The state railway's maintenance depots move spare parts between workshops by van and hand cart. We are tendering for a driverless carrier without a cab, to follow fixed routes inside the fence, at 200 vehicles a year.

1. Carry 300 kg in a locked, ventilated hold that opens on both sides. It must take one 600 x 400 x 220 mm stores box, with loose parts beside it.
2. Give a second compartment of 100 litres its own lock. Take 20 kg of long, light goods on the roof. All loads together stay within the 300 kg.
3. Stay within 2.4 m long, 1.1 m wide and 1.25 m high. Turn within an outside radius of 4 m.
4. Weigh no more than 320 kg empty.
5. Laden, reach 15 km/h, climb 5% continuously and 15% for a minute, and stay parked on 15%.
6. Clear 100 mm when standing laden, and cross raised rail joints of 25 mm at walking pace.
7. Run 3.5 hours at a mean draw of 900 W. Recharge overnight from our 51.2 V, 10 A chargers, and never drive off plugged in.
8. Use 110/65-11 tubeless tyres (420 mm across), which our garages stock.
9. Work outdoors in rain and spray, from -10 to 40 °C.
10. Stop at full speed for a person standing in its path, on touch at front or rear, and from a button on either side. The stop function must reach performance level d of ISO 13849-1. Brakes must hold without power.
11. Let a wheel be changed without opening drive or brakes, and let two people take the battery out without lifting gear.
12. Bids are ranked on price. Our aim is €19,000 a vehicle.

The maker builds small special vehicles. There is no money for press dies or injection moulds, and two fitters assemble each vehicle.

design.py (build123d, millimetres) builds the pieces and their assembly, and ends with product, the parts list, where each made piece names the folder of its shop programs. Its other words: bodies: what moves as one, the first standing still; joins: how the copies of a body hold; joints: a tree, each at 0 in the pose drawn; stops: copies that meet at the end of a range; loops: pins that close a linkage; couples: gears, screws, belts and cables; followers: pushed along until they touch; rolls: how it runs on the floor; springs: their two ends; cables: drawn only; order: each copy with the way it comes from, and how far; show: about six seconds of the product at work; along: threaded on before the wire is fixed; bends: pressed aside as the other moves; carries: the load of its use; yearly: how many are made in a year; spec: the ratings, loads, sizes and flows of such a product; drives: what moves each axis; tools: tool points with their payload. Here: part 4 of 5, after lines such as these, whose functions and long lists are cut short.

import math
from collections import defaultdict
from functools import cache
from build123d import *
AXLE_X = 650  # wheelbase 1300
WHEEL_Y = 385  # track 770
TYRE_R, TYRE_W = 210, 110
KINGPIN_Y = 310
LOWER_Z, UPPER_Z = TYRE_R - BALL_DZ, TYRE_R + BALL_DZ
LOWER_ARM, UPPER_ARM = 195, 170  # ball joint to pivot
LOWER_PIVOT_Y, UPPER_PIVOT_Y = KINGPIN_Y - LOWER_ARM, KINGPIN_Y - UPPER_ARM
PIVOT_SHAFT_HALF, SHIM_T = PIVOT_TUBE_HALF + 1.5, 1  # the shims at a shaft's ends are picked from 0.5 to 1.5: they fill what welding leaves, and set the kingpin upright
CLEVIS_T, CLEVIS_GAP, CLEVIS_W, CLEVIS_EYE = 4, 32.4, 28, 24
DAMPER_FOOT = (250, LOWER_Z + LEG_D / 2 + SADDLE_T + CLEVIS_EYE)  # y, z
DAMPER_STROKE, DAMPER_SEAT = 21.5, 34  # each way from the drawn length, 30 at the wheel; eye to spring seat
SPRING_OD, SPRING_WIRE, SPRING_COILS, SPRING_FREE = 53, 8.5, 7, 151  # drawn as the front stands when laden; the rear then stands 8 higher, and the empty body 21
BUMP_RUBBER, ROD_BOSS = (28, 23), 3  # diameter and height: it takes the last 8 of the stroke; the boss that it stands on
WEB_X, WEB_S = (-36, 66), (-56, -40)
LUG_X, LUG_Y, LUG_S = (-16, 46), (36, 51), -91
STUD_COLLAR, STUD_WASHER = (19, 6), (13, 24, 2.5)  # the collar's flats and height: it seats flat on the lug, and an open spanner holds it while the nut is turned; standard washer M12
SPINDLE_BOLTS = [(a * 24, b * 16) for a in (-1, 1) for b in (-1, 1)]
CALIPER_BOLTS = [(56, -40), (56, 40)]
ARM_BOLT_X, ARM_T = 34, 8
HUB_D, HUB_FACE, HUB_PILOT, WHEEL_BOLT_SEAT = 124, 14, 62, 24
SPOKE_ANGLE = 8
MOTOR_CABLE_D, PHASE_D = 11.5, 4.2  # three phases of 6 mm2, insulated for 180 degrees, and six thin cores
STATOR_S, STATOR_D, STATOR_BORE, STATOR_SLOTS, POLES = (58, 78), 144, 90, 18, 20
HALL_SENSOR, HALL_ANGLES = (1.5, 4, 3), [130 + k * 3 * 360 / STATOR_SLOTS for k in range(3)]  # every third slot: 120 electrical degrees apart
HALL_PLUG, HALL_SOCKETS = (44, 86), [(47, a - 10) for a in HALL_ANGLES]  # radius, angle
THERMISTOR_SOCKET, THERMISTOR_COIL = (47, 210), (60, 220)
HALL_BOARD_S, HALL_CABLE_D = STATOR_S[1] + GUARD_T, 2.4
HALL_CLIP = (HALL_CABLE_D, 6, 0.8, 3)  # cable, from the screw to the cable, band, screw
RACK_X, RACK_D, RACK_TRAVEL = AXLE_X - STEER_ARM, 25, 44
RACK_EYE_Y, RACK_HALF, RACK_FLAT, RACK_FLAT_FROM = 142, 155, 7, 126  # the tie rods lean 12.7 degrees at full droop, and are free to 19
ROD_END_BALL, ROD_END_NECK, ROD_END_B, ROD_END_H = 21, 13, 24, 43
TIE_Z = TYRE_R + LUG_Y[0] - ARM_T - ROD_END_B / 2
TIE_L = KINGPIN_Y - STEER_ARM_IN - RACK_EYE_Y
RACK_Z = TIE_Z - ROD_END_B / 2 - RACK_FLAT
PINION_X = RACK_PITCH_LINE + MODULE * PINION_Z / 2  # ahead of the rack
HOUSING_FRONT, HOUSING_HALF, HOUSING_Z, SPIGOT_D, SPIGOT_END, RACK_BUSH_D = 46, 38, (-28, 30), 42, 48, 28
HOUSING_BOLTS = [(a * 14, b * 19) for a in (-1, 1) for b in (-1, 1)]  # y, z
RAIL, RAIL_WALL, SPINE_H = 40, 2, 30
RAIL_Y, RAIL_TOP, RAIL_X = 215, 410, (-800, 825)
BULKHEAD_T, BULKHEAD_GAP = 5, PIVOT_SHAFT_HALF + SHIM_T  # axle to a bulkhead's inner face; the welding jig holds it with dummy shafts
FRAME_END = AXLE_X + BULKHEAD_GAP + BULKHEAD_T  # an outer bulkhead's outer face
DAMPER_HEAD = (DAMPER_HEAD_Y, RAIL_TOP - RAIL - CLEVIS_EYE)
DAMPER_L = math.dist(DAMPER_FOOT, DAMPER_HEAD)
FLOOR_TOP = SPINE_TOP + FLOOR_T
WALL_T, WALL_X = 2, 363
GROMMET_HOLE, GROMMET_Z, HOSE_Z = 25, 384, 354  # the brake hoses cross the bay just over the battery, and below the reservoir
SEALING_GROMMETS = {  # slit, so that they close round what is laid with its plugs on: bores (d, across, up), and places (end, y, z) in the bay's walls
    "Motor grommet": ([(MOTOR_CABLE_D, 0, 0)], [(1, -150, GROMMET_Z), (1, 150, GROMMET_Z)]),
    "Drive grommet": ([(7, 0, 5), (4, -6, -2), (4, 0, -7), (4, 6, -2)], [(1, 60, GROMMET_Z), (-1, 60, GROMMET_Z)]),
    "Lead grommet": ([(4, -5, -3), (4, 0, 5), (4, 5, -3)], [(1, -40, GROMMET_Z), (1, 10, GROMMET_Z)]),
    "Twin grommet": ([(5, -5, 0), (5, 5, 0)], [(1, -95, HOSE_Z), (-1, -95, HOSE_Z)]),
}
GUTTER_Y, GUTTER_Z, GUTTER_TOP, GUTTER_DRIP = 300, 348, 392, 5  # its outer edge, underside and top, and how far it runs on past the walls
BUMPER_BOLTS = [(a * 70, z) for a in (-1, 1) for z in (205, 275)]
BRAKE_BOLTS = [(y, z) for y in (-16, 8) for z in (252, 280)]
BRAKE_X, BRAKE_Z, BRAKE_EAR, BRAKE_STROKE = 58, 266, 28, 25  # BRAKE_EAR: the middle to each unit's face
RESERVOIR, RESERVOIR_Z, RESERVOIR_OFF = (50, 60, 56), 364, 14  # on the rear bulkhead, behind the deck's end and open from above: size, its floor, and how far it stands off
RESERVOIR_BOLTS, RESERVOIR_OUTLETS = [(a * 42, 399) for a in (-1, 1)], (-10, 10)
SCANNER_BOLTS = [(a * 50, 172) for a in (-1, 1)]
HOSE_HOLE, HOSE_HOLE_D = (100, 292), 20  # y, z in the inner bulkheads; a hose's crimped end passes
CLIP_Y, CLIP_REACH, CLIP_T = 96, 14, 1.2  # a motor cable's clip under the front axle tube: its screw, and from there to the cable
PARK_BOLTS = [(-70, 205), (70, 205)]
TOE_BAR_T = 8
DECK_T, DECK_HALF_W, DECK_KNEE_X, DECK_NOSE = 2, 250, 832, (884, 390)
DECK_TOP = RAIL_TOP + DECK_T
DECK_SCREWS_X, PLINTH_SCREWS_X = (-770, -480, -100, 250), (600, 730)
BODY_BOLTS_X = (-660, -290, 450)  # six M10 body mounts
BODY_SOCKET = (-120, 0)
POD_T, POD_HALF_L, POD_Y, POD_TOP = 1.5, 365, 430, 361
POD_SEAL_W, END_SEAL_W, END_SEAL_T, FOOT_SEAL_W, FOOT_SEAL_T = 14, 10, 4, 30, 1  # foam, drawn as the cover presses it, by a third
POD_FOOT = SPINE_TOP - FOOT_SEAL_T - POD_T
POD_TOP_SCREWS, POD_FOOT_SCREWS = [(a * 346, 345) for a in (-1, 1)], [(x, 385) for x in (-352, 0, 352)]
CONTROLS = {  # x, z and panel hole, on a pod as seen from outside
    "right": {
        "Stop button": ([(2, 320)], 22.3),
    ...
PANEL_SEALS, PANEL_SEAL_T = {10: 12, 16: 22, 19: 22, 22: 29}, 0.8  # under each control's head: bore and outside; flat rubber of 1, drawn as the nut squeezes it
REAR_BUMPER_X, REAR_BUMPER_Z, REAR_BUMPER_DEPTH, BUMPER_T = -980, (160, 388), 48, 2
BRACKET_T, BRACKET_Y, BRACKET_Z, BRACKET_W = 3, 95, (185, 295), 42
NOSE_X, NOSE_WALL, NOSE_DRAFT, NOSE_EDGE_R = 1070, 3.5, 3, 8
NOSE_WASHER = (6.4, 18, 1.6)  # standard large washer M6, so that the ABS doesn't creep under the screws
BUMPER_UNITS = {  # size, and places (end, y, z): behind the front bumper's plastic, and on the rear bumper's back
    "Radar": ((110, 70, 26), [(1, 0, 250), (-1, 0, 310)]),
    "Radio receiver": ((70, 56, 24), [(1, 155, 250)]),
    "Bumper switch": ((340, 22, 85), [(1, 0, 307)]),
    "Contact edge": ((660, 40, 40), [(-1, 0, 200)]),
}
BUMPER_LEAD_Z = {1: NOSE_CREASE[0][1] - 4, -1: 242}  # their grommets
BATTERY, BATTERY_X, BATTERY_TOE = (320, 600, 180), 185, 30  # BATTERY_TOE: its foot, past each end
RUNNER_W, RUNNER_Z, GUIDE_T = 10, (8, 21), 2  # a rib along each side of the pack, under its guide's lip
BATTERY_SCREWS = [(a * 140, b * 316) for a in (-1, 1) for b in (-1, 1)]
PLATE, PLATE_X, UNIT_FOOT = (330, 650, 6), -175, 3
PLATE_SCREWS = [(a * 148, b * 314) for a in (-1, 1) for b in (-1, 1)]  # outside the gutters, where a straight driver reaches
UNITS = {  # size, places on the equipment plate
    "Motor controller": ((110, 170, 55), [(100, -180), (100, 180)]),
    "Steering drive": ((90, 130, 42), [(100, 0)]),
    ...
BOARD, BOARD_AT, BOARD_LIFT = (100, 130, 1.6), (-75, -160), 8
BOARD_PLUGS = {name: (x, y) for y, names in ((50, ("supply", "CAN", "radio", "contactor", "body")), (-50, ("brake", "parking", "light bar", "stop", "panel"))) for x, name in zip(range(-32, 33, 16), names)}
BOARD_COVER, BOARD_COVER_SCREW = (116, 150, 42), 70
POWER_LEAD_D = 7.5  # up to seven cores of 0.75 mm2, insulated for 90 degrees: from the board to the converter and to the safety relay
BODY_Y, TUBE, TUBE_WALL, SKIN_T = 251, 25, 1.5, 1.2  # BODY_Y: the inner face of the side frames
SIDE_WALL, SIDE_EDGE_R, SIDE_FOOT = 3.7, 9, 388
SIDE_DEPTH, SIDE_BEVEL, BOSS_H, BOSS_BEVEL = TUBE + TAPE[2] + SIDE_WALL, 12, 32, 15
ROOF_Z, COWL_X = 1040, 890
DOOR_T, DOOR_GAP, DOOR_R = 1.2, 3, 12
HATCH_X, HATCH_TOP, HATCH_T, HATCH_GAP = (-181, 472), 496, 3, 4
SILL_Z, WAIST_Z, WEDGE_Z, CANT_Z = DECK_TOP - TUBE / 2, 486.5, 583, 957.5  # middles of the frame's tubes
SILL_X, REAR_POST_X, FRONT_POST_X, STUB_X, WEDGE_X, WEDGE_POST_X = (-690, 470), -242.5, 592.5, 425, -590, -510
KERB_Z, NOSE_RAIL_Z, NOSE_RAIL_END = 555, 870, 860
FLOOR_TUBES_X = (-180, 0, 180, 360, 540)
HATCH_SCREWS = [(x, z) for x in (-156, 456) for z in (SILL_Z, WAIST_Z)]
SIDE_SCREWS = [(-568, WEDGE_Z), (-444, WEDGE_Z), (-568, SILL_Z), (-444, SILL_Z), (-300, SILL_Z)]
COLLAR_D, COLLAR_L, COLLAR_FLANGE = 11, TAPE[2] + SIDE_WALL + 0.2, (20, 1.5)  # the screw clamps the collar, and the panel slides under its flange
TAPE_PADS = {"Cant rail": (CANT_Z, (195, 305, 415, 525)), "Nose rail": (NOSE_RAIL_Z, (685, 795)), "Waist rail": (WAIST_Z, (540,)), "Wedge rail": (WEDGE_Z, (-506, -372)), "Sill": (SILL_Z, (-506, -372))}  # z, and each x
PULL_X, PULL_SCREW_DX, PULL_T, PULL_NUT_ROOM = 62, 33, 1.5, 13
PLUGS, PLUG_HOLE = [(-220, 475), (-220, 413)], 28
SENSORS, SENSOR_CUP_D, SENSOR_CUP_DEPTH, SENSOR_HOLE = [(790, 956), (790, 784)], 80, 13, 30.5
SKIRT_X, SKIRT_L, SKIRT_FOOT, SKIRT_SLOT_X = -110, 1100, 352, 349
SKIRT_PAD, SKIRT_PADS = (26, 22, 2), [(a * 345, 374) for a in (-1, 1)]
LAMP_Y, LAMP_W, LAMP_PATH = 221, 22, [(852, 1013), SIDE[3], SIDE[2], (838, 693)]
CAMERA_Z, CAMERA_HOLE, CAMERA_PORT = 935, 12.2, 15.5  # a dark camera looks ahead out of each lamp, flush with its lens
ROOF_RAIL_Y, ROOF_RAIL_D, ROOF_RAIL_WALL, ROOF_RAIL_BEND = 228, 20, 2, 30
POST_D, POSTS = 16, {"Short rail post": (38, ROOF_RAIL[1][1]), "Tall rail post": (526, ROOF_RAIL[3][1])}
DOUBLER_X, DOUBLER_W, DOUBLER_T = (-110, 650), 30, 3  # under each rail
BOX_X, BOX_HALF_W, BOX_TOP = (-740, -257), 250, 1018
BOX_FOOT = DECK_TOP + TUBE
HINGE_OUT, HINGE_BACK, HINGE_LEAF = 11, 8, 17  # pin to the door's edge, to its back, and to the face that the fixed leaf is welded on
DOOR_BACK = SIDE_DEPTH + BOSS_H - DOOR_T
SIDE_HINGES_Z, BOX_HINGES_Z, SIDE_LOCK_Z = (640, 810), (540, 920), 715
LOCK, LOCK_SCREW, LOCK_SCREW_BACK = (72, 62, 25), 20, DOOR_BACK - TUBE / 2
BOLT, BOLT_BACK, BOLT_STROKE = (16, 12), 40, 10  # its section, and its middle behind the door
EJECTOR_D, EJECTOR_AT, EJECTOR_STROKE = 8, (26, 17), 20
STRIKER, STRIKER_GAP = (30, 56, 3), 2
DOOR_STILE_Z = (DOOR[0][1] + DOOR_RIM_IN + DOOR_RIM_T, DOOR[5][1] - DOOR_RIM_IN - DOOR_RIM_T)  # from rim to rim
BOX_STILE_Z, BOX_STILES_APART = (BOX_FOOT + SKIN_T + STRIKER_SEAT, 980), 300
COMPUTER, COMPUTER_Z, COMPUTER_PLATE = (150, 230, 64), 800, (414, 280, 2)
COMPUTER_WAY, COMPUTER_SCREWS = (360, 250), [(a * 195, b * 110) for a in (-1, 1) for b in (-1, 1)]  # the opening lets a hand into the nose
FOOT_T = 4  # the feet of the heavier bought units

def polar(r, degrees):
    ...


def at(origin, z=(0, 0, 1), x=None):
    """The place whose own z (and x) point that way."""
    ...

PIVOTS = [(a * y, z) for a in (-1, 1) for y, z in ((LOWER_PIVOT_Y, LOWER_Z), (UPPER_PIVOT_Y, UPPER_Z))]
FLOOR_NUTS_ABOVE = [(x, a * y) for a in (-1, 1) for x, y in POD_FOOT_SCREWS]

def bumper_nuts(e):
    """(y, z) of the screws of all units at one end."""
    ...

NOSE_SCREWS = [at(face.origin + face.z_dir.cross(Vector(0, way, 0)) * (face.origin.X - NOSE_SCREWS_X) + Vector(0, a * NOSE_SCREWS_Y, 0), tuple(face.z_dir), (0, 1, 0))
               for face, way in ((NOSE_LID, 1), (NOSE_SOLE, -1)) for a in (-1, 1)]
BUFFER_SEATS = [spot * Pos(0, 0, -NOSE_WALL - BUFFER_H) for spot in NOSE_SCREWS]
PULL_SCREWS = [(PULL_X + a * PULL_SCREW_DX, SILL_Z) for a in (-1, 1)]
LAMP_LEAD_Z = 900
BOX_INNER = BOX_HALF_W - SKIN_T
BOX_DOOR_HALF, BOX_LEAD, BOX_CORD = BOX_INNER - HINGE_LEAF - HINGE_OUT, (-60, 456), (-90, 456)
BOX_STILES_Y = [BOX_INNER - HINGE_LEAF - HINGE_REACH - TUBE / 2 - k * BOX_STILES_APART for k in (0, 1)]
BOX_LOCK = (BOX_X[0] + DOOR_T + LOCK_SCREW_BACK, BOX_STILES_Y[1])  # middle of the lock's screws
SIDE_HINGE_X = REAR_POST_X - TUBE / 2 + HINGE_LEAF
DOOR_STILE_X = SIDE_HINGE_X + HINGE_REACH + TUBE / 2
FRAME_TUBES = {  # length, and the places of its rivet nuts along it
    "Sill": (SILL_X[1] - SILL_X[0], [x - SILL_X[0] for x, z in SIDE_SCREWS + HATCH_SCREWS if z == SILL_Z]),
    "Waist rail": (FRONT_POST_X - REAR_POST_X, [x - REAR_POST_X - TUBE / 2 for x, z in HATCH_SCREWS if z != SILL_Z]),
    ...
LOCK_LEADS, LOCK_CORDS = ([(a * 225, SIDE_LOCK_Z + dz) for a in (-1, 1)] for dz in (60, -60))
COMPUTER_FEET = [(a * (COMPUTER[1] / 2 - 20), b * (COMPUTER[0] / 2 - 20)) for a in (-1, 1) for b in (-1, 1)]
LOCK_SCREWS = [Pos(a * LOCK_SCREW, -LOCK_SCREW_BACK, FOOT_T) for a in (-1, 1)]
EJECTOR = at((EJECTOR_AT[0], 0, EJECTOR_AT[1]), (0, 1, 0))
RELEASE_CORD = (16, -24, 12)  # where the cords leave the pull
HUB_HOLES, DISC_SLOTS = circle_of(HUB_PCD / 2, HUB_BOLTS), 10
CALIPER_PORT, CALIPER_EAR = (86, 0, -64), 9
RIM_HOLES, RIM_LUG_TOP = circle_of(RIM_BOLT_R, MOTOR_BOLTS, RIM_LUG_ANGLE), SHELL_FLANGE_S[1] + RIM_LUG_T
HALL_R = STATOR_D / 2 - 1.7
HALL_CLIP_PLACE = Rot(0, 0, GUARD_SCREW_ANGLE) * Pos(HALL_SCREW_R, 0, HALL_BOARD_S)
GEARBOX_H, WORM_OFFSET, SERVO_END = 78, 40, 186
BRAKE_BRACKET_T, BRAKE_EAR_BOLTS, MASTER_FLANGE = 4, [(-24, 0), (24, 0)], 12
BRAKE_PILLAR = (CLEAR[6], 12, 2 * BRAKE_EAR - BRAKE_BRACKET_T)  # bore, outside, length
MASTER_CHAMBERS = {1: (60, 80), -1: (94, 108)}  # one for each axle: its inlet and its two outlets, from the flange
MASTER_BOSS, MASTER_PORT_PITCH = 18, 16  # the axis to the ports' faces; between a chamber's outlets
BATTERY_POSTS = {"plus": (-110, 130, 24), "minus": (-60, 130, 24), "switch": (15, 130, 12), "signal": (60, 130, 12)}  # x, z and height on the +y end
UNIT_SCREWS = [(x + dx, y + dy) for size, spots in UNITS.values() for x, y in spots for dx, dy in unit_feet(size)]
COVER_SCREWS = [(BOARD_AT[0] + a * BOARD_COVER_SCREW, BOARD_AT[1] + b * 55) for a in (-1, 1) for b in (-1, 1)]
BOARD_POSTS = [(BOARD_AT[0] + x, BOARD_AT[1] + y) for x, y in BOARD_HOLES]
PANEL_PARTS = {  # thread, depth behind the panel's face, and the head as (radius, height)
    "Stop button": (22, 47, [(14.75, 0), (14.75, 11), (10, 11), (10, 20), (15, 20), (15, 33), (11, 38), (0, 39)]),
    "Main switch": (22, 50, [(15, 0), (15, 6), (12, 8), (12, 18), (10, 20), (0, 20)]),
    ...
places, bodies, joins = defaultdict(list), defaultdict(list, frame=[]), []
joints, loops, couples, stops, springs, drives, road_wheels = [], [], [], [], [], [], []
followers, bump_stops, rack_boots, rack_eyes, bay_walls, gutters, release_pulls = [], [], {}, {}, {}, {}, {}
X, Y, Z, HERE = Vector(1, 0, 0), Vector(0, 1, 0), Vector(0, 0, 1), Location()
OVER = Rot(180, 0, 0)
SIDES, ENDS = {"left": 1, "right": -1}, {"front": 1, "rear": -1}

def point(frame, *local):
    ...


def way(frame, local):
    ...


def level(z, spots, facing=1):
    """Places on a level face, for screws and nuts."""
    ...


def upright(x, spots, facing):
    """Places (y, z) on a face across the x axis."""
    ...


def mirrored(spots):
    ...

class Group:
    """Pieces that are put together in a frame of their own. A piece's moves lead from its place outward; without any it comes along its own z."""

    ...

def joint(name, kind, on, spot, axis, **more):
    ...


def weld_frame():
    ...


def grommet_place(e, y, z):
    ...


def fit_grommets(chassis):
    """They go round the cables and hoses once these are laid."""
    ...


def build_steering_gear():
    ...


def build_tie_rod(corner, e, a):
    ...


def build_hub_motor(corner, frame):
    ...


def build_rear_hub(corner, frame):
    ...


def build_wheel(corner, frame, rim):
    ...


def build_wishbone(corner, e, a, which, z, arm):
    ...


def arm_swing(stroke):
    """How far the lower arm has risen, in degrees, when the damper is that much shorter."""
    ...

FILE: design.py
def build_corner(corner, e, a):
    """Wishbones, knuckle, hub and coil-over of one wheel."""
    x, knuckle, wheel = e * AXLE_X, f"{corner} knuckle", f"{corner} wheel"
    frame = at((x, a * WHEEL_Y, TYRE_R), (0, a, 0), (-e, 0, 0))
    hub = Group(knuckle, frame, knuckle)
    hub.put("Knuckle")
    hub.take(build_hub_motor(corner, frame) if e > 0 else build_rear_hub(corner, frame), 60 * Z)
    hub.fasten("Screw M8x25", level(WEB_S[0], SPINDLE_BOLTS, -1))
    hub.put("Caliper", HERE, 90 * X)
    hub.fasten("Screw M8x25", level(WEB_S[0], CALIPER_BOLTS, -1))

    g = Group(f"{corner} corner", HERE, knuckle)
    pin = (x, a * KINGPIN_Y)
    g.take(hub, Z)
    g.put("Steering arm", at((*pin, TYRE_R + LUG_Y[0] - ARM_T * (e == a)), (0, 0, e * a), (-e, 0, 0)), -a * 90 * Y)
    g.put("Hex bolt M10x40", Pos(x - e * ARM_BOLT_X, pin[1], TYRE_R + LUG_Y[1]), 42 * Z, -a * 90 * Y)
    g.put("Lock nut M10", Pos(x - e * ARM_BOLT_X, pin[1], TYRE_R + LUG_Y[0] - ARM_T) * OVER, -18 * Z, -a * 90 * Y)
    lower, upper = build_wishbone(corner, e, a, "lower", LOWER_Z, LOWER_ARM), build_wishbone(corner, e, a, "upper", UPPER_Z, UPPER_ARM)
    g.take(lower, -42 * Z, -a * 90 * Y)
    g.put("Washer M12", Pos(*pin, TYRE_R - LUG_Y[0]), 27 * Z, -a * 90 * Y)
    g.put("Lock nut M12", Pos(*pin, TYRE_R - LUG_Y[0] + STUD_WASHER[2]), 24 * Z, -a * 90 * Y)
    g.take(upper, 42 * Z, -a * 90 * Y)
    g.put("Lock nut M12", Pos(*pin, TYRE_R + LUG_Y[0] - ARM_T) * OVER, -17 * Z, -a * 90 * Y)
    foot, head = (Vector(x, a * y, z) for y, z in (DAMPER_FOOT, DAMPER_HEAD))
    strut, body, rod = at(head, tuple((head - foot).normalized())), f"{corner} damper", f"{corner} damper rod"
    seat = strut * Pos(0, 0, DAMPER_SEAT - DAMPER_L)
    *damper, rubber, spring = g.unit([("Damper body", strut, body), ("Damper rod", strut, rod), ("Bump rubber", seat * Pos(0, 0, ROD_BOSS), rod), ("Coil spring", seat, body)], 1.2 * (head - foot))
    bump_stops.append([rubber, damper[0]])
    clevis_bolt(g, foot, e, lower.body)

    joint(lower.body, "hinge", "frame", (x, a * LOWER_PIVOT_Y, LOWER_Z), a * X, range=[arm_swing(-DAMPER_STROKE), arm_swing(DAMPER_STROKE)])
    joint(upper.body, "hinge", "frame", (x, a * UPPER_PIVOT_Y, UPPER_Z), a * X)
    joint(knuckle, "ball", lower.body, (*pin, LOWER_Z), Z)
    joint(wheel, "hinge", knuckle, frame.position, Y)
    joint(body, "hinge", "frame", head, X)
    joint(rod, "slide", body, head, (head - foot).normalized(), range=[-DAMPER_STROKE, DAMPER_STROKE])
    loops.append({"type": "ball", "between": [upper.body, knuckle], "at": [*pin, UPPER_Z]})
    loops.append({"between": [rod, lower.body], "at": list(foot), "axis": list(X)})
    stops.extend({"joint": rod, "at": k * DAMPER_STROKE, "between": damper} for k in (-1, 1))
    springs.append({"copy": spring, "from": [body, point(strut, 0, 0, -DAMPER_SEAT)], "to": [rod, point(strut, 0, 0, DAMPER_SEAT - DAMPER_L)]})
    return g


def clevis_bolt(g, eye, e, body):
    half = (CLEVIS_GAP / 2 + CLEVIS_T) * e * X
    g.fasten("Screw M10x55", [at(eye + half, (e, 0, 0))], 70, body)
    g.fasten("Lock nut M10", [at(eye - half, (-e, 0, 0))], 30, body)


def fit_corner(g, corner, e, a):
    inner, outer = (e * RACK_X, a * RACK_EYE_Y), (e * RACK_X, a * (RACK_EYE_Y + TIE_L))
    low, high, knuckle = TIE_Z - ROD_END_B / 2, TIE_Z + ROD_END_B / 2, f"{corner} knuckle"
    g.take(build_tie_rod(corner, e, a), 20 * Z, a * 200 * Y)
    if e > 0:
        g.put("Screw M10x40", Pos(*inner, high), 200 * Z, body="rack")
    else:
        g.put("Screw M10x45", Pos(*inner, low - TOE_BAR_T) * OVER)
        g.put("Lock nut M10", Pos(*inner, high), 200 * Z)
    g.take(build_corner(corner, e, a), a * 330 * Y)
    pivots = [(y, z) for y, z in PIVOTS if y * a > 0]
    for k in (-1, 1):
        for y, z in pivots:
            g.put("Pivot shim", at((e * AXLE_X + k * (BULKHEAD_GAP - SHIM_T / 2), y, z), (1, 0, 0), (0, a, 0)), a * 60 * Y)
        g.fasten("Screw M10x25", upright(e * AXLE_X + k * (BULKHEAD_GAP + BULKHEAD_T), pivots, k))
    clevis_bolt(g, Vector(e * AXLE_X, a * DAMPER_HEAD[0], DAMPER_HEAD[1]), e, "frame")
    g.put("Screw M10x45", Pos(*outer, low) * OVER, body=knuckle)
    g.put("Lock nut M10", Pos(*outer, TYRE_R + LUG_Y[0]), body=knuckle)


def fit_brake_unit(chassis):
    face = BULKHEAD_GAP + BULKHEAD_T - AXLE_X
    g = Group("brake unit", Pos(face + BRAKE_X, 0, BRAKE_Z))
    ear, flange = (at((0, a * BRAKE_EAR, 0), (0, a, 0), (-a, 0, 0)) for a in (1, -1))
    g.put("Brake bracket")
    actuator = g.unit([("Brake actuator", ear), ("Brake actuator rod", ear, "brake")], 90 * Y)
    g.fasten("Brake pillar", [flange * spot for spot in level(-BRAKE_PILLAR[2], BRAKE_EAR_BOLTS)])
    g.unit([("Master cylinder", flange), ("Master cylinder piston", flange, "brake")], -90 * Y)
    g.fasten("Screw M6x80", [flange * spot for spot in level(MASTER_FLANGE, BRAKE_EAR_BOLTS)], 200)
    drives.append({"joint": "brake", "by": actuator, "rated": 1500, "peak": 2000, "speed": 85})
    stops.extend({"joint": "brake", "at": end, "between": actuator} for end in (0, BRAKE_STROKE))
    joint("brake", "slide", "frame", g.frame.position, -Y, range=[0, BRAKE_STROKE])
    for e in ENDS.values():
        chassis.put("Parking actuator", at((e * WALL_X, 0, PARK_BOLTS[0][1]), (e, 0, 0)), e * 8 * X, 300 * Z)
        chassis.fasten("Button screw M6x12", upright(e * (WALL_X + FOOT_T), PARK_BOLTS, e))
    chassis.take(g, 5 * X, 220 * Z)
    for spot in upright(face + BRAKE_BRACKET_T, BRAKE_BOLTS, 1):
        chassis.put("Screw M6x20", spot, 120 * X, 220 * Z)
    chassis.fasten("Lock nut M6", upright(face - BULKHEAD_T, BRAKE_BOLTS, -1), 30)


def fit_to_frame_ends(chassis):
    for name, e, bolts in (("Laser scanner", 1, SCANNER_BOLTS), ("Brake reservoir", -1, RESERVOIR_BOLTS)):
        chassis.put(name, Pos(e * FRAME_END, 0, 0), e * 120 * X)
        chassis.fasten("Screw M6x20", upright(e * (FRAME_END + FOOT_T), bolts, e), 90)
        chassis.fasten("Lock nut M6", upright(e * (FRAME_END - BULKHEAD_T), bolts, -e), 15)


def build_equipment_plate():
    g, top = Group("equipment plate", Pos(PLATE_X, 0, FLOOR_TOP)), PLATE[2]
    g.put("Equipment plate")
    for name, (_, spots) in UNITS.items():
        g.fasten(name, level(top, spots), 90)
    g.fasten("Button screw M5x8", level(top + UNIT_FOOT, UNIT_SCREWS), 90)
    g.fasten("Standoff", level(top, BOARD_POSTS))
    g.put("Control board", Pos(*BOARD_AT, top + BOARD_LIFT))
    g.fasten("Button screw M3x6", level(top + BOARD_LIFT + BOARD[2], BOARD_POSTS))
    g.put("Board cover", Pos(*BOARD_AT, top))
    g.fasten("Button screw M5x6", level(top + SKIN_T, COVER_SCREWS), 90)
    return g


def panel_part(g, name, spots, m, wall):
    g.fasten(name, spots, 70)
    g.fasten(f"Panel nut M{m}", [spot * Pos(0, 0, -wall) * OVER for spot in spots], 70)


def fit_pod_covers(chassis):
    for side, a in SIDES.items():
        chassis.put("Pod seal", Pos(0, a * (GUTTER_Y - POD_SEAL_W / 2), GUTTER_Z + SKIN_T), 14 * Z, a * 200 * Y, glue=gutters[a])
        g = Group(f"{side} pod cover", Rot(0, 0, 90 + 90 * a))
        cover = g.put(f"{side.capitalize()} pod cover")
        for e in ENDS.values():
            g.put("End seal", Pos(e * (POD_HALF_L - END_SEAL_W / 2), 0, 0), 200 * Y, glue=cover)
        g.put("Foot seal", HERE, 200 * Y, glue=cover)
        for name, (spots, _) in CONTROLS[side].items():
            m, seats = PANEL_PARTS[name][0], [at((x, -POD_Y, z), (0, -1, 0)) for x, z in spots]
            g.fasten(f"Panel seal M{m}", seats)
            panel_part(g, name, [seat * Pos(0, 0, PANEL_SEAL_T) for seat in seats], m, POD_T + PANEL_SEAL_T)
        chassis.take(g, a * 200 * Y)
    chassis.fasten("Button screw M6x12", level(POD_TOP, mirrored(POD_TOP_SCREWS)) + level(POD_FOOT, FLOOR_NUTS_ABOVE, -1))


def fit_bumpers_and_deck(chassis):
    for end, e in ENDS.items():
        g = Group(f"{end} bumper")
        pan = g.put("Bumper beam") if e > 0 else g.put("Rear bumper", at((REAR_BUMPER_X, 0, sum(REAR_BUMPER_Z) / 2), (1, 0, 0)))
        for a in (-1, 1):
            g.put("Bumper bracket", at((e * FRAME_END, a * BRACKET_Y, sum(BRACKET_Z) / 2), (0, 0, e * a), (e, 0, 0)), -e * 80 * X, weld=pan)
        if e > 0:
            g.fasten("Clinch nut M6", [spot * Pos(0, 0, -BUMPER_T) * OVER for spot in BUFFER_SEATS], press=pan)
            for spot in BUFFER_SEATS:
                g.unit([(f"Buffer {part}", spot) for part in ("stud", "rubber", "nut")], way(spot, 40 * Z))
        skin = -e * REAR_BUMPER_X
        g.fasten("Clinch nut M6", upright(skin - e * BUMPER_T, bumper_nuts(e), -e), press=pan)
        g.put("Grommet", at((skin, 0, BUMPER_LEAD_Z[e]), (e, 0, 0)))
        for name, (_, spots) in BUMPER_UNITS.items():
            g.fasten(name, upright(skin, [(y, z) for here, y, z in spots if here == e], e), 120)
        g.fasten("Button screw M6x12", upright(skin + e * FOOT_T, bumper_nuts(e), e))
        chassis.take(g, e * 80 * X)
        for spot in upright(e * (FRAME_END + BRACKET_T), BUMPER_BOLTS, e):
            chassis.put("Hex bolt M8x20", spot, e * 110 * X, -spot.position.Y * Y, -200 * Z)
        chassis.fasten("Lock nut M8", upright(e * (FRAME_END - BULKHEAD_T), BUMPER_BOLTS, -e), 15)
    shell = chassis.put("Front bumper", HERE, 200 * X)
    chassis.fasten("Large washer M6", NOSE_SCREWS)
    chassis.fasten("Button screw M6x10", [spot * Pos(0, 0, NOSE_WASHER[2]) for spot in NOSE_SCREWS])
    chassis.put("Light bar", HERE, 150 * X, glue=shell)
    g = Group("deck")
    g.put("Deck")
    panel_part(g, "Body connector", level(DECK_TOP, [BODY_SOCKET]), PANEL_PARTS["Body connector"][0], DECK_T)
    chassis.take(g, 80 * Z)
    chassis.put("Plinth")
    chassis.fasten("Button screw M6x16", level(DECK_TOP, mirrored([(x, RAIL_Y) for x in DECK_SCREWS_X])) + level(DECK_TOP + SKIN_T, mirrored([(x, RAIL_Y) for x in PLINTH_SCREWS_X])))


def fit_lock(g, door, seat, screw, move):
    parts = lock, bolt, ejector = g.unit([("Door lock", seat), ("Door lock bolt", seat, f"{door} bolt"), ("Door lock ejector", seat * EJECTOR, f"{door} ejector")], move)
    g.fasten(screw, [seat * spot for spot in LOCK_SCREWS])
    for name, copy, along, stroke in ((f"{door} bolt", bolt, -Z, BOLT_STROKE), (f"{door} ejector", ejector, Y, EJECTOR_STROKE)):
        joint(name, "slide", "frame", seat.position, way(seat, along), range=[0, stroke])
        stops.extend({"joint": name, "at": end, "between": [copy, lock]} for end in (0, stroke))
    drives.append({"joint": f"{door} bolt", "by": [lock, bolt], "rated": 25, "peak": 40, "speed": 100})
    return parts

def hang_door(g, name, piece, place, tubes, hinges, post, lock_parts, seat):
    """Frames the door with its (name, place) members, the hinge stile first and the striker's last; welds the hinges to the post, then the door to the hinges."""
    part, inward, (lock, bolt, ejector) = Group(name, HERE, name), way(hinges[0], -40 * Y), lock_parts
    door = part.put(piece, place)
    frame = []
    for tube, spot in tubes:
        frame.append(part.put(tube, spot, inward, weld=[door, *frame[-1:]]))
    part.put("Striker", seat * Pos(0, 0, LOCK[2] + STRIKER_GAP), inward, weld=[door, frame[-1]])
    pairs = [g.unit([("Hinge fixed leaf", hinge), ("Hinge moving leaf", hinge, name)], way(hinge, 60 * X), way(hinge, 120 * Y)) for hinge in hinges]
    joins.extend([fixed, post, "weld"] for fixed, _ in pairs)
    g.take(part, way(hinges[0], 90 * Y))
    g.steps[-1]["aside"] = {bolt: list(way(seat, -BOLT_STROKE * Z))}
    joins.extend([moving, other, "weld"] for _, moving in pairs for other in (door, frame[0]))
    joint(name, "hinge", "frame", hinges[0].position, way(hinges[0], Z), range=[0, 90], after={f"{name} bolt": BOLT_STROKE}, holds_by=pairs[0])
    stops.extend([{"joint": name, "at": 0, "between": [door, lock]}, {"joint": name, "at": 90, "between": pairs[0]}])
    followers.append({"joint": f"{name} ejector", "between": [ejector, door], "toward": 1})
    return frame


def on_side(a, spots, depth):
    """Places (x, z) on one side of the body, that far outside the frame's inner face."""
    return [at((x, a * (BODY_Y + depth), z), (0, a, 0)) for x, z in spots]


def side_sheet(a, depth, t):
    """The place of a flat piece that is drawn in (x, z) and serves both sides."""
    return Plane.XZ.offset(-a * (BODY_Y + depth + t * (a > 0))).location


def build_body():
    g, half, y = Group("body"), TUBE / 2, BODY_Y + TUBE / 2
    frames, posts = {}, {}
    for side, a in SIDES.items():
        part = frames[side] = Group(f"{side} side frame")
        lying = lambda x, z: at((x, a * y, z), (0, a, 0))
        standing = lambda x, z: at((x, a * y, z), (-1, 0, 0), (0, 0, 1))
        tubes = posts[side] = {}
        for name, place, on in (("Sill", lying(SILL_X[0], SILL_Z), []), ("Rear post", standing(REAR_POST_X, SILL_Z + half), ["Sill"]), ("Stub post", standing(STUB_X, SILL_Z + half), ["Sill"]),
                                ("Wedge post", standing(WEDGE_POST_X, SILL_Z + half), ["Sill"]), ("Wedge rail", lying(WEDGE_X, WEDGE_Z), ["Wedge post", "Rear post"]),
                                ("Waist rail", lying(REAR_POST_X + half, WAIST_Z), ["Rear post", "Stub post"]), ("Front post", standing(FRONT_POST_X, WAIST_Z + half), ["Waist rail"]),
                                ("Cant rail", lying(REAR_POST_X + half, CANT_Z), ["Rear post", "Front post"]), ("Kerb rail", lying(REAR_POST_X + half, KERB_Z), ["Rear post", "Front post"]),
                                ("Nose rail", lying(FRONT_POST_X + half, NOSE_RAIL_Z), ["Front post"])):
            tubes[name] = part.put(name, place, a * 60 * Y, weld=[tubes[other] for other in on])
            part.fasten("Rivet nut M6", [place * Pos(x, 0, half) for x in FRAME_TUBES[name][1]], crimp=tubes[name])
        skirt = part.put("Skirt", Pos(SKIRT_X, a * (BODY_Y + TUBE), SILL_Z - half) * Rot(0, 0, 90 - 90 * a), -40 * Z, weld=tubes["Sill"])
        part.fasten("Skirt pad", on_side(a, SKIRT_PADS, TUBE), weld=skirt)
    both = lambda name: [posts[side][name] for side in SIDES]
    g.take(frames["left"], Y)
    floor_tubes = [g.put("Floor tube", at((x, -BODY_Y, WAIST_Z), x=(0, 1, 0)), -60 * Y, weld=both("Waist rail")) for x in FLOOR_TUBES_X]
    g.take(frames["right"], -60 * Y)
    for x in BODY_BOLTS_X:
        tube = g.put("Base tube", at((x, -BODY_Y - TUBE, DECK_TOP + half), x=(0, 1, 0)), -600 * Y, weld=both("Sill"))
        g.fasten("Crush sleeve", level(DECK_TOP + TUBE_WALL, mirrored([(x, RAIL_Y)])), 30, weld=tube)
    part = Group("cargo liner")
    liner = part.put("Cargo liner")
    computer_screws = [(u, COMPUTER_Z + v) for u, v in COMPUTER_SCREWS]
    part.fasten("Clinch nut M6", upright(FRONT_POST_X, computer_screws, 1), press=liner)
    g.take(part, 560 * Z)
    joins.extend([liner, tube, "weld"] for tube in floor_tubes + both("Rear post") + both("Front post"))
    part, ceiling = Group("roof"), ROOF_Z - SKIN_T - DOUBLER_T
    roof = part.put("Roof")
    for a in (-1, 1):
        part.put("Rail doubler", Pos(0, a * ROOF_RAIL_Y, ceiling), -120 * Z, weld=roof)
    for side, a in SIDES.items():
        cheek = part.put("Nose cheek", side_sheet(a, -SKIN_T, SKIN_T), a * 40 * Y, weld=roof)
        joins.extend([cheek, posts[side][tube], "weld"] for tube in ("Front post", "Nose rail"))
    g.take(part, 450 * Z)
    joins.extend([roof, tube, "weld"] for tube in both("Cant rail"))
    for side, a in SIDES.items():
        part = Group(f"{side} roof rail", Pos(0, a * ROOF_RAIL_Y, 0))
        rail = part.put("Roof rail")
        for name, (x, _) in POSTS.items():
            part.put(name, Pos(x, 0, ROOF_Z), -40 * Z, weld=rail)
        g.take(part, 60 * Z)
        joins.append([rail, roof, "weld"])  # all round both ends, which shuts their holes
    g.fasten("Button screw M6x16", level(ceiling, mirrored([(x, ROOF_RAIL_Y) for x, _ in POSTS.values()]), -1))
    for a, spot in zip((-1, 1), upright(COWL_X, [(a * LAMP_Y, CAMERA_Z) for a in (-1, 1)], 1)):
        g.put("Front camera", spot)
        g.put("Panel nut M12", spot * Pos(0, 0, -SKIN_T) * OVER, -40 * X, (COMPUTER_Z - CAMERA_Z) * Z - a * LAMP_Y * Y, -400 * X, 400 * Y)  # through the computer's opening
    wall = FRONT_POST_X - SKIN_T
    g.fasten("Small grommet", upright(wall, LOCK_LEADS + LOCK_CORDS, -1))
    part = Group("computer", at((wall, 0, COMPUTER_Z), (1, 0, 0)))
    part.put("Computer")
    part.put("Computer plate", Pos(0, 0, -COMPUTER_PLATE[2]), -40 * Z)
    part.fasten("Button screw M5x8", level(-COMPUTER_PLATE[2], COMPUTER_FEET, -1))
    g.take(part, -120 * X, 400 * Y)
    g.fasten("Button screw M6x12", upright(wall - COMPUTER_PLATE[2], computer_screws, -1))

    for side, a in SIDES.items():
        seat = at((FRONT_POST_X - half, a * (BODY_Y + DOOR_BACK), SIDE_LOCK_Z), (-1, 0, 0), (0, 0, a))
        lock = fit_lock(g, f"{side} door", seat, "Button screw M6x16", -120 * X)
        behind = a * (BODY_Y + DOOR_BACK - half)
        tubes = [("Door stile", at((DOOR_STILE_X, behind, DOOR_STILE_Z[0]), (1, 0, 0), (0, 0, 1))), ("Door rail", Pos(DOOR_STILE_X + half, behind, SIDE_LOCK_Z)), ("Door rim", side_sheet(a, DOOR_BACK - TUBE, TUBE))]
        hinges = [at((SIDE_HINGE_X, a * (BODY_Y + DOOR_BACK - HINGE_BACK), z), (0, 0, a)) for z in SIDE_HINGES_Z]
        stile, _, rim = hang_door(g, f"{side} door", "Side door", side_sheet(a, DOOR_BACK, DOOR_T), tubes, hinges, posts[side]["Rear post"], lock, seat)
        joins.append([rim, stile, "weld"])
    return g, posts, roof


def fit_body(chassis):
    """The front bolts go in through the hatch openings; the plastic skins come after all that is welded."""
    body, posts, roof = build_body()
    chassis.take(body, 300 * Z)
    fit_box(chassis)
    for side, a in SIDES.items():
        chassis.put("Screw M10x45", Pos(BODY_BOLTS_X[2], a * RAIL_Y, BOX_FOOT), 46 * Z, -60 * X, -22 * Z, a * 300 * Y)
        pull = release_pulls[a] = at((STUB_X - TUBE / 2, a * (BODY_Y + TUBE / 2), (SILL_Z + WAIST_Z) / 2), (-1, 0, 0), (0, 0, a))
        chassis.put("Release pull", pull, -10 * X, a * 120 * Y)
        chassis.put("Button screw M6x16", pull * Pos(0, 0, FOOT_T), -40 * X, a * 120 * Y)
        chassis.put("Nose lamp", Pos(0, a * LAMP_Y, 0), 80 * X, glue=roof)
        part = Group(f"{side} side panel")
        panel = part.put(f"{side.capitalize()} side panel", at((0, a * BODY_Y, 0), (0, a, 0), (-a, 0, 0)))
        panel_part(part, "Nose sensor", on_side(a, SENSORS, SIDE_DEPTH - SENSOR_CUP_DEPTH), 30, SIDE_WALL)
        part.fasten("Hole plug", on_side(a, PLUGS, SIDE_DEPTH), press=panel)
        for tube, (z, spots) in TAPE_PADS.items():
            pads = chassis.fasten("Panel tape", on_side(a, [(x, z) for x in spots], TUBE), glue=posts[side][tube])
            joins.extend([panel, pad, "glue"] for pad in pads)
        chassis.take(part, a * 42 * Y, 40 * Z, a * 260 * Y)
        chassis.fasten("Panel collar", on_side(a, SIDE_SCREWS, TUBE), 30)
        chassis.fasten("Button screw M6x20", on_side(a, SIDE_SCREWS, TUBE + COLLAR_L + COLLAR_FLANGE[1]), 30)
        part = Group(f"{side} hatch")
        hatch = part.put("Hatch", side_sheet(a, TUBE, HATCH_T))
        part.fasten("Clinch nut M6", [spot * OVER for spot in on_side(a, PULL_SCREWS, TUBE)], press=hatch)
        part.put("Hatch pull", at((PULL_X, a * (BODY_Y + TUBE + HATCH_T), SILL_Z), (0, a, 0), (-a, 0, 0)))
        part.fasten("Button screw M6x12", on_side(a, PULL_SCREWS, TUBE + HATCH_T + PULL_T), 40)
        chassis.take(part, a * 60 * Y)
        chassis.fasten("Button screw M6x16", on_side(a, HATCH_SCREWS, TUBE + HATCH_T), 40)


def fit_box(chassis):
    g, seat = Group("black box"), at((BOX_LOCK[0] - LOCK_SCREW_BACK, BOX_LOCK[1], BOX_FOOT + SKIN_T), x=(0, 1, 0))
    shell = g.put("Box shell")
    g.fasten("Clinch nut M6", [seat * spot * Pos(0, 0, -FOOT_T - SKIN_T) * OVER for spot in LOCK_SCREWS], press=shell)
    sides = [g.put("Box side", at((0, 0, (BOX_FOOT + BOX_TOP) / 2), (0, 0, a)), a * 40 * Y, weld=shell) for a in (-1, 1)]
    lock = fit_lock(g, "box door", seat, "Button screw M6x12", -120 * X)
    g.fasten("Small grommet", upright(BOX_X[1], [BOX_LEAD, BOX_CORD], 1))
    chassis.take(g, 10 * Z, -560 * X)
    chassis.fasten("Screw M10x50", level(BOX_FOOT + SKIN_T, mirrored([(x, RAIL_Y) for x in BODY_BOLTS_X[:2]])))
    hinges = [at((BOX_X[0] + DOOR_T + HINGE_BACK, BOX_INNER - HINGE_LEAF, z), (0, 0, -1), (0, -1, 0)) for z in BOX_HINGES_Z]
    behind = BOX_X[0] + DOOR_T + TUBE / 2
    stiles = [("Box door stile", at((behind, y, BOX_STILE_Z[0]), (1, 0, 0), (0, 0, 1))) for y in BOX_STILES_Y]
    rail = ("Box door rail", at((behind, BOX_STILES_Y[1] + TUBE / 2, sum(BOX_STILE_Z) / 2), x=(0, 1, 0)))
    hang_door(chassis, "box door", "Box door", Plane.YZ.offset(BOX_X[0]).location, [stiles[0], rail, stiles[1]], hinges, sides[1], lock, seat)


def build_vehicle():
    g = weld_frame()
    g.take(build_steering_gear(), 10 * X, 420 * Y)
    g.fasten("Screw M8x16", upright(AXLE_X - BULKHEAD_GAP - BULKHEAD_T, [(y, RACK_Z + z) for y, z in HOUSING_BOLTS], -1))
    for end, e in ENDS.items():
        for side, a in SIDES.items():
            fit_corner(g, f"{end} {side}", e, a)
    fit_brake_unit(g)
    fit_to_frame_ends(g)
    g.take(build_equipment_plate(), 780 * Y)
    g.fasten("Button screw M6x12", level(FLOOR_TOP + PLATE[2], [(PLATE_X + x, y) for x, y in PLATE_SCREWS]))
    g.put("Battery", Pos(BATTERY_X, 0, FLOOR_TOP + GUIDE_T), 800 * Y)
    g.fasten("Button screw M6x12", level(FLOOR_TOP + GUIDE_T + FOOT_T, [(BATTERY_X + x, y) for x, y in BATTERY_SCREWS]))
    fit_grommets(g)
    fit_bumpers_and_deck(g)
    fit_body(g)
    fit_pod_covers(g)
    for side, a in SIDES.items():
        frame = at((-AXLE_X, a * WHEEL_Y, TYRE_R), (0, a, 0)) * Rot(0, 0, SPOKE_ANGLE)
        g.take(build_wheel(f"rear {side}", frame, "Spoked rim"), a * 140 * Y)
        g.fasten("Hex bolt M10x25", [frame * spot for spot in level(WHEEL_BOLT_SEAT, HUB_HOLES)], body=f"rear {side} wheel")
        frame = at((AXLE_X, a * WHEEL_Y, TYRE_R), (0, a, 0), (-1, 0, 0))
        g.take(build_wheel(f"front {side}", frame, "Motor rim"), a * 200 * Y)
        g.fasten("Screw M8x25", [frame * spot for spot in level(RIM_LUG_TOP, RIM_HOLES)], 90, f"front {side} wheel")
    return g.steps


# ================================================================ Cables, hoses and brake cables
cables = []


def cable(d, finish, *spots):
    """Runs straight from spot to spot and rounds each corner at three diameters; a spot is (x, y, z) on the frame, or (body, point)."""
    on = [spot[0] if len(spot) == 2 else "frame" for spot in spots]
    path = [Vector(*(spot[1] if len(spot) == 2 else spot)) for spot in spots]
    ways = [(b - a).normalized() for a, b in zip(path, path[1:])]
    through = [[on[0], list(path[0]), list(ways[0])]]
    for k in range(1, len(path) - 1):
        room = min((path[k] - path[j]).length * (0.9 if j in (0, len(path) - 1) else 0.48) for j in (k - 1, k + 1))
        back = min(room, max(2, 3.3 * d * math.tan(math.radians(ways[k - 1].get_angle(ways[k]) / 2))))
        through += [[on[k], list(path[k] - ways[k - 1] * back), list(ways[k - 1])], [on[k], list(path[k] + ways[k] * back), list(ways[k])]]
    cables.append({"d": d, "finish": finish, "through": through + [[on[-1], list(path[-1]), list(ways[-1])]]})


def terminal(name, y, copy=0):
    """A place along a unit's terminal block, or one of its two studs."""
    (w, _, h), spots = UNITS[name]
    return (PLATE_X + spots[copy][0] + (w / 2 - 14) * (w > 80), spots[copy][1] + y, FLOOR_TOP + PLATE[2] + h)


def over(z, a, b, *between):
    """From one terminal up to a height, across, and down to the other."""
    return [a, (a[0], a[1], z), *between, (b[0], b[1], z), b]


def from_board(plug, z):
    """Out of a plug at one end of the control board, from under its cover, and up to a height."""
    x, y = BOARD_PLUGS[plug]
    x, top, out = PLATE_X + BOARD_AT[0] + x, FLOOR_TOP + PLATE[2] + BOARD_LIFT + BOARD[2], BOARD_AT[1] + math.copysign(BOARD_COVER[1] / 2 + 24, y)
    return [(x, BOARD_AT[1] + y, top), (x, BOARD_AT[1] + y, top + 26), (x, out, top + 26), (x, out, z)]


def through(grommet, bore, e, copy=0):
    """Straight out of the bay at one end, through one bore of a sealing grommet."""
    bores, spots = SEALING_GROMMETS[grommet]
    return [point(grommet_place(*[spot for spot in spots if spot[0] == e][copy]), *bores[bore][1:], z) for z in (-50, 40)]

def lay_cables():
    plus, minus, sheath, hose, high = "red rubber", "black rubber", "black plastic", "dark grey rubber", GROMMET_Z
    right, left = (lambda y, k=k: terminal("Motor controller", y * (2 * k - 1), k) for k in (0, 1))
    post = lambda name, out: [(BATTERY_X + BATTERY_POSTS[name][0], BATTERY[1] / 2 + y, FLOOR_TOP + GUIDE_T + BATTERY_POSTS[name][1]) for y in (BATTERY_POSTS[name][2], out)]
    down = lambda z, spot: [(spot[0], spot[1], z), spot]
    relay = lambda y, z: down(z, terminal("Safety relay", y))[::-1]
    pod = lambda name, x, z, a=-1: [(x, a * 345, z), (x, a * (POD_Y + PANEL_SEAL_T - PANEL_PARTS[name][1]), z)]

    # 48 V
    fuse_in = terminal("Main fuse", 15)
    cable(10, plus, *post("plus", 65), (fuse_in[0], 365, 294), *down(294, fuse_in))
    cable(10, plus, *over(277, terminal("Main fuse", -15), terminal("Contactor", -15)))
    cable(10, plus, *over(277, terminal("Contactor", 15), terminal("Contactor", -15, 1)))
    cable(10, plus, *over(277, terminal("Contactor", 15, 1), left(52)))
    cable(10, minus, *post("minus", 85), (left(0)[0], 385, 325), *down(325, left(36)))
    cable(8, plus, *over(305, left(22), right(52)))
    cable(8, minus, *over(290, left(10), right(36)))
    cable(4, plus, *over(262, terminal("Contactor", 12, 1), terminal("Branch fuse", 15, 1), (-135, 215, 262), (-135, 60, 262)))
    cable(4, plus, *over(232, terminal("Branch fuse", -15, 1), terminal("Steering drive", 32)))
    cable(4, minus, *over(262, left(-38), terminal("Steering drive", 26)))
    cable(4, plus, *over(232, terminal("Main fuse", -12), terminal("Branch fuse", 15)))
    cable(4, plus, *over(240, terminal("Branch fuse", -15), terminal("Converter", -45)))
    cable(4, minus, *over(255, left(0), terminal("Converter", -25)))
    (x, z), = CONTROLS["right"]["Charging socket"][0]
    cable(4, plus, *over(248, terminal("Main fuse", -18), terminal("Branch fuse", 15, 2)))
    for finish, start, dx in ((plus, terminal("Branch fuse", -15, 2), -3), (minus, right(28), 3)):
        cable(4, finish, *down(z - 12, start)[::-1], (dx, -345 - dx, z - 12), *pod("Charging socket", x + dx, z))

    # 24 V and CAN
    cable(POWER_LEAD_D, sheath, *from_board("supply", 262), *down(262, terminal("Converter", 10)))
    cable(4, sheath, *from_board("CAN", 250), *down(250, right(-52)))
    cable(4, sheath, *over(243, right(-42), terminal("Steering drive", -32)))
    cable(4, sheath, *over(243, terminal("Steering drive", 20), left(-52)))
    cable(4, sheath, left(-46), (left(0)[0], 134, 338), (-10, 400, 338), *post("signal", 100)[::-1])
    for k in (0, 1):  # a contactor's coil, and its mirror contact
        coil, contact = ((x - 18, y, z - 10) for x, y, z in (terminal("Contactor", -6, k), terminal("Contactor", 6, k)))
        cable(4, sheath, *from_board("contactor", 250), *down(250, coil))
        cable(3.5, sheath, *relay(-12 - 6 * k, 256), *down(256, contact))
    cable(POWER_LEAD_D, sheath, *from_board("stop", 280), *relay(-15, 280)[::-1])
    for side, a in SIDES.items():
        for name, (spots, _) in CONTROLS[side].items():
            for x, z in spots:
                ahead = pod(name, -a * x, z, a)
                if name == "Main switch":  # round the battery's back
                    cable(4, sheath, *post("switch", 45), (17, 345, z - 10), (17, -325, z - 10), (x, -340, z), ahead[1])
                elif name == "Stop button":
                    cable(4, sheath, *relay(12 * a, z), *[(-130, -335, z)] * (a < 0), *ahead)
                else:
                    cable(3.5, sheath, *from_board("panel", 270), (-130, -335, z), *ahead)
                if name == "Charging socket":  # its break contact
                    cable(3.5, sheath, *relay(-15, z + 4), (-130, -335, z + 4), *pod(name, x, z + 4))
    cable(7, sheath, *from_board("brake", 300), (-270, -120, 340), (-260, 60, high - 5), *through("Drive grommet", 0, -1)[1:], *down(high - 5, (BRAKE_X + BULKHEAD_GAP + BULKHEAD_T - AXLE_X, 130, BRAKE_Z + 71)))
    for end, e in ENDS.items():
        skin, lead_z = -e * REAR_BUMPER_X, BUMPER_LEAD_Z[e]
        to_bumper = lambda run, y, dz=0: [(e * 480, run, 354), (e * 850, run, 354), (e * 930, y, lead_z + dz), (skin + e * 16, y, lead_z + dz)]
        cable(4, sheath, *from_board("parking", 300), (-200, -100, high), *through("Drive grommet", 2, e), (e * 403, 40, 300), (e * 390, 40, 280), (e * 390, 40, PARK_BOLTS[0][1] + 35))
        edge, radar = (-4, 4) if e < 0 else (0, -5)
        (_, h, _), ((_, _, z),) = BUMPER_UNITS["Bumper switch" if e > 0 else "Contact edge"]
        cable(4, sheath, *relay(18 * e, high), *through("Drive grommet", 3, e), *to_bumper(75, edge, -2 * (e > 0)), (skin + e * 16, edge, z + h / 2))
        (w, h, _), spots = BUMPER_UNITS["Radar"]
        z = spots[e < 0][2]
        if e > 0:  # round the ends of the bumper switch
            cable(4, sheath, *from_board("radio", high), *through("Lead grommet", 0, e), *to_bumper(-65, radar), (skin + 16, -180, lead_z), (skin + 16, -180, z + 24), (skin + 16, -w / 2, z + 24))
            (_, h, _), ((_, y, z),) = BUMPER_UNITS["Radio receiver"]
            cable(4, sheath, *from_board("radio", high), *through("Lead grommet", 2, e), *to_bumper(-55, 5), *down(lead_z, (skin + 16, y + 25, z + h / 2)))
            cable(4, sheath, *from_board("light bar", 300), (-100, -120, high), *through("Lead grommet", 1, e), *to_bumper(-60, 0, 3), (skin + 40, 0, lead_z + 22), (NOSE_X - 24, 0, lead_z), (NOSE_X, 0, lead_z))  # with a bow, for the shell's travel
        else:
            cable(4, sheath, *from_board("radio", high), *through("Drive grommet", 1, e), *to_bumper(50, radar), (skin - 16, radar, z - h / 2))
    for bore, start, y in ((0, relay(15, high), 10), (1, from_board("radio", high), -10)):  # the scanner's safety outputs, and its supply and CAN
        cable(4, sheath, *start, *through("Lead grommet", bore, 1, 1), (480, y - 35, 354), (720, y - 35, 354), (755, y, 205), (FRAME_END, y, 205))
    cable(6, sheath, *from_board("body", 330), *down(330, (*BODY_SOCKET, DECK_TOP - PANEL_PARTS["Body connector"][1])))

    # steering motor, its encoder and its brake
    pinion_x, gear_top = RACK_X + PINION_X, RACK_Z + HOUSING_Z[1] + GEARBOX_H
    cable(7, sheath, *down(high + 5, terminal("Steering drive", 5))[::-1], *through("Drive grommet", 0, 1), (480, 60, 362), (700, WORM_OFFSET, 356), (700, WORM_OFFSET, gear_top - 9))
    cable(4, sheath, *down(high, terminal("Steering drive", -15))[::-1], *through("Drive grommet", 1, 1), (480, 20, 360), *down(360, (pinion_x, 0, gear_top + 20)))
    cable(4, sheath, *from_board("parking", 300), (-200, -100, high), *through("Lead grommet", 2, 1, 1), (480, 32, 345), *down(345, (740, WORM_OFFSET, gear_top - 9)))

    # the reservoir's hoses, which fall all the way, and its level switch
    master = lambda dx, along, dz: (BRAKE_X + BULKHEAD_GAP + BULKHEAD_T - AXLE_X + dx, -BRAKE_EAR - along, BRAKE_Z + dz)
    for y, (inlet, _) in zip(RESERVOIR_OUTLETS[::-1], MASTER_CHAMBERS.values()):
        port = master(0, inlet, MASTER_BOSS)
        cable(8, hose, (-FRAME_END, y, RESERVOIR_Z + 5), (25 - FRAME_END, y, RESERVOIR_Z + 3), (-700, y - 25, 355), (-530, y - 70, 336), *down(328, port))
    cable(3.5, sheath, (-FRAME_END - RESERVOIR_OFF, 20, 378), (-765, 20, 378), (-720, 25, 345), master(0, -BRAKE_EAR - 25, 56), master(0, -2 * BRAKE_EAR - 30, 56))

    # hub motors, brake hoses and parking cables
    board_top = HALL_BOARD_S + BOARD[2]
    for side, a in SIDES.items():
        knuckle, frame, controller = f"front {side} knuckle", at((AXLE_X, a * WHEEL_Y, TYRE_R), (0, a, 0), (-1, 0, 0)), left if a > 0 else right
        on_hub = lambda *spots: [(knuckle, point(frame, *spot)) for spot in spots]
        start, clip, fan = controller(-14), (a * (CLIP_Y + CLIP_REACH), RAIL_TOP - RAIL - CLIP_T - MOTOR_CABLE_D / 2), 57.5
        drip_loop = [(765, a * 150, 335), (770, a * 190, 220), (765, a * 245, 175)]  # slack for lock and wheel travel together
        cable(MOTOR_CABLE_D, "orange rubber", *down(high, start)[::-1], *through("Motor grommet", 0, 1, a > 0), (480, *clip), (720, *clip), *drip_loop, *on_hub((-80, 0, -100), (0, 0, -100), (0, 0, fan)))
        upper, lower, coils = STATOR_S[1] - 2.3, STATOR_S[1] - 6.5, STATOR_S[1] + 4  # two layers under the guard, and where they end on the coils
        for x, y, layer, out, coil in ((-2.8, -1.6, upper, -5.4, -14), (1.2, -1, lower, -1.2, 0), (-2.8, 2.6, upper, 3, 13)):
            cable(PHASE_D, "orange rubber", *on_hub((x, y, fan), (x, y, layer), (33, out, layer), (46, out, coils), (*polar(54.5, coil), coils)))
        in_clip = [point(HALL_CLIP_PLACE, HALL_CLIP[1], y, HALL_CLIP[2] + HALL_CABLE_D / 2) for y in (-7, 7)]
        in_plug = [(*polar(HALL_PLUG[0], HALL_PLUG[1] - back), board_top + 2) for back in (10, 0)]
        cable(HALL_CABLE_D, sheath, *on_hub((1.5, 2.4, fan), (1.5, 2.4, lower), (26, 6.4, lower), (38.5, 6.2, coils), (40, 20.5, coils), *in_clip, *in_plug))
        leads = [(socket, (HALL_R + HALL_SENSOR[0] / 2, angle), STATOR_S[1]) for socket, angle in zip(HALL_SOCKETS, HALL_ANGLES)] + [(THERMISTOR_SOCKET, THERMISTOR_COIL, STATOR_S[1] + 4)]
        for socket, sensor, end in leads:
            cable(1.2, sheath, *on_hub(*[(*polar(*spot), s) for spot, s in ((socket, board_top), (socket, 86.5), (sensor, 86.5), (sensor, end))]))
        for end, e in ENDS.items():
            knuckle, port = f"{end} {side} knuckle", Vector(e * (AXLE_X - CALIPER_PORT[0]), a * (WHEEL_Y + CALIPER_PORT[2] + 6), TYRE_R)
            start, (y, z) = master(e * MASTER_BOSS, MASTER_CHAMBERS[e][1], a * MASTER_PORT_PITCH / 2), HOSE_HOLE
            if e > 0:
                out, bore = start[0] + 28 - 5 * a, int(a > 0)
                lead = [*through("Twin grommet", bore, -1)[::-1], *through("Twin grommet", bore, 1), (435, 5 * a - 95, 325), (445, a * y, z)]
            else:
                out = start[0] - 20
                lead = [(out, start[1], z + 18), (out, y - 40, z + 18), (out, y, z)] if a > 0 else [(out, -y, z)]
            cable(5, hose, start, (out, *start[1:]), *lead, (e * 540, a * y, z), (e * 545, a * 128, 328), (e * 545, a * 235, 338), (knuckle, port + 85 * Z), (knuckle, port + 18 * Z))
            z = PARK_BOLTS[0][1]
            bow = [(e * 385, a * 58, z), (e * 385, a * 150, z), (e * 460, a * 182, 195), (e * 530, a * 172, 182), (e * 550, a * 235, 176)]  # round the bulkhead, with slack for the lock
            cable(5, sheath, *bow, (knuckle, port - 48 * Z), (knuckle, port - 18 * Z))

    # upper body; the computer's leads are long enough to draw it out before they are unplugged
    plug, foot, back = (*BODY_SOCKET, DECK_TOP + 36), COMPUTER_Z - COMPUTER[0] / 2, FRONT_POST_X + 20
    cable(6, sheath, plug, (*BODY_SOCKET, 471), (0, 0, 456), (680, 0, 456), (680, 0, 660), (back, 0, 690), (back, 0, foot))
    (y, z), lying = BOX_LEAD, BOX_FOOT + SKIN_T + 2.5
    cable(4, sheath, (back, y, foot), (back, y, 690), (680, y, 660), (680, y, z), (-280, y, z), (-340, y, lying), (BOX_LOCK[0], y, lying), (BOX_LOCK[0], BOX_LOCK[1] + LOCK[0] / 2, lying + 6))
    from_pull = lambda a, dz: [point(release_pulls[a], RELEASE_CORD[0], RELEASE_CORD[1] - out, RELEASE_CORD[2] + dz) for out in (0, 45)]
    y, z = BOX_CORD
    cable(3, sheath, *from_pull(-1, 2), (300, y, z), (-280, y, z), (-340, y, lying), (-600, BOX_LOCK[1], lying + 6), (BOX_LOCK[0] - LOCK_SCREW_BACK + LOCK[1], BOX_LOCK[1], lying + 6))
    for a in (-1, 1):
        port = lambda z: [(back, a * COMPUTER[1] / 2, z), (back, a * 150, z)]
        for (x, z), dz in zip(SENSORS, (40, -20)):
            cable(4, sheath, *port(COMPUTER_Z + dz), (760, a * 60, COMPUTER_Z + dz), (x, a * 180, z), (x, a * (BODY_Y + SIDE_DEPTH - SENSOR_CUP_DEPTH - 48), z))
        cable(3.5, sheath, *port(COMPUTER_Z + 15), (760, a * 80, COMPUTER_Z + 15), (840, a * LAMP_Y, LAMP_LEAD_Z), (COWL_X, a * LAMP_Y, LAMP_LEAD_Z))
        cable(3.5, sheath, *port(COMPUTER_Z + 60), (760, a * 100, COMPUTER_Z + 60), (825, a * LAMP_Y, CAMERA_Z), (COWL_X - PANEL_PARTS["Front camera"][1], a * LAMP_Y, CAMERA_Z))
        y, z = LOCK_LEADS[a > 0]
        cable(3.5, sheath, *port(COMPUTER_Z - 45), (back, y, z), (565, y, z), (565, a * 275, z), (565, a * 275, SIDE_LOCK_Z + LOCK[0] / 2))
        y, z = LOCK_CORDS[a > 0]
        cable(3, sheath, *from_pull(a, -2), (430, a * 180, 460), (back, y, 460), (back, y, z), (565, y, z), (565, a * 275, z), (565, a * 275, SIDE_LOCK_Z - LOCK[0] / 2))


# ================================================================ The product
RED, BLACK, GREY, DARK_GREY = "#e02a30 paint", "#161618 paint", "#6a6a6c paint", "#3a3a3c paint"
STEEL, SHEET, ALLOY, LIGHT_SHEET = "mild steel S235", "steel DC01", "aluminium 6061-T6", "aluminium 5052-H32"


def made(material, finish, *names, **more):
    return {name: {"folder": name.lower().replace(" ", "_"), "material": material, "finish": finish, **more} for name in names}


def bought(sold_as, material, finish, grams, **more):
    return {"bought": sold_as, "material": material, "finish": finish, "grams": grams, **more}


def thread(male, d, pitch, start, end, spots=((0, 0),), **more):
    return [{"male": male, "d": d, "pitch": pitch, "from": [x, y, start], "to": [x, y, end], **more} for x, y in spots]


def panel_mounted(sold_as, name, finish, grams, pitch=1):
    m, depth, _ = PANEL_PARTS[name]
    return bought(sold_as, "PA6", finish, grams, threads=thread(True, m, pitch, 0, -min(depth, 14)))


def driving(degrees):
    return {f"front {side} wheel": degrees for side in SIDES}


def doors(value, part=""):
    return {f"{door} door{part}": value for door in (*SIDES, "box")}


order = build_vehicle()
lay_cables()
STANDARDS = {"Screw": "ISO4762", "Button screw": "ISO7380", "Hex bolt": "ISO4017", "Countersunk screw": "ISO10642", "Lock nut": "ISO7040", "Thin nut": "ISO4035", "Washer": "ISO7089", "Dowel": "ISO2338", "Clinch nut": "CLINCH"}
COIL_OVER = f"coil-over damper, {DAMPER_L:.0f} between eyes, stroke {2 * DAMPER_STROKE:g}, spring {SPRING_WIRE} x {SPRING_OD} of {SPRING_COILS} coils, free length {SPRING_FREE}, 86 N/mm, with bump rubber"
GEAR_MOTOR = "worm gear servo motor 48 V 400 W, 20:1, hollow shaft 18, with absolute encoder and spring-applied holding brake 24 V 7 W, 1.3 N m"
MOTOR_KIT = "frameless outrunner motor 48 V 1 kW, 9 N m rated, 32 N m peak, 18 slots, 20 poles, stator 144 x 20, thermistor in the winding"
BALL_JOINT, ROD_END = "press-in suspension ball joint 32, stud M12 with flat hexagon collar 19, with boot", "high-misalignment rod end, female M10, bore 10, ball 24 wide, 22 degrees each way"
LEFT_ROD_END = ROD_END + ", left-hand thread"  # at the outer end, so that turning a tie rod sets the toe
HINGE, ACTUATOR, MASTER = "weld-on concealed gooseneck torque hinge 56, 1.5 N m, with 90 degree stop", "electric cylinder 24 V 150 W, 1.5 kN rated, 2 kN peak, stroke 25, with position sensor and a switch input", "tandem brake master cylinder, bore 19, for a remote reservoir, two outlets M10 x 1 a chamber"
WHEEL_BEARINGS = {  # as sold, and the grams of inner and outer ring
    6006: ("ball bearing 6006-2RS C3, 30 x 55 x 13", 40, 76),
    6204: ("ball bearing 6204-2RS C3, 20 x 47 x 14", 36, 70),
    "25x52x42": ("double-row angular contact wheel bearing 25 x 52 x 42, sealed both sides", 130, 230),
}
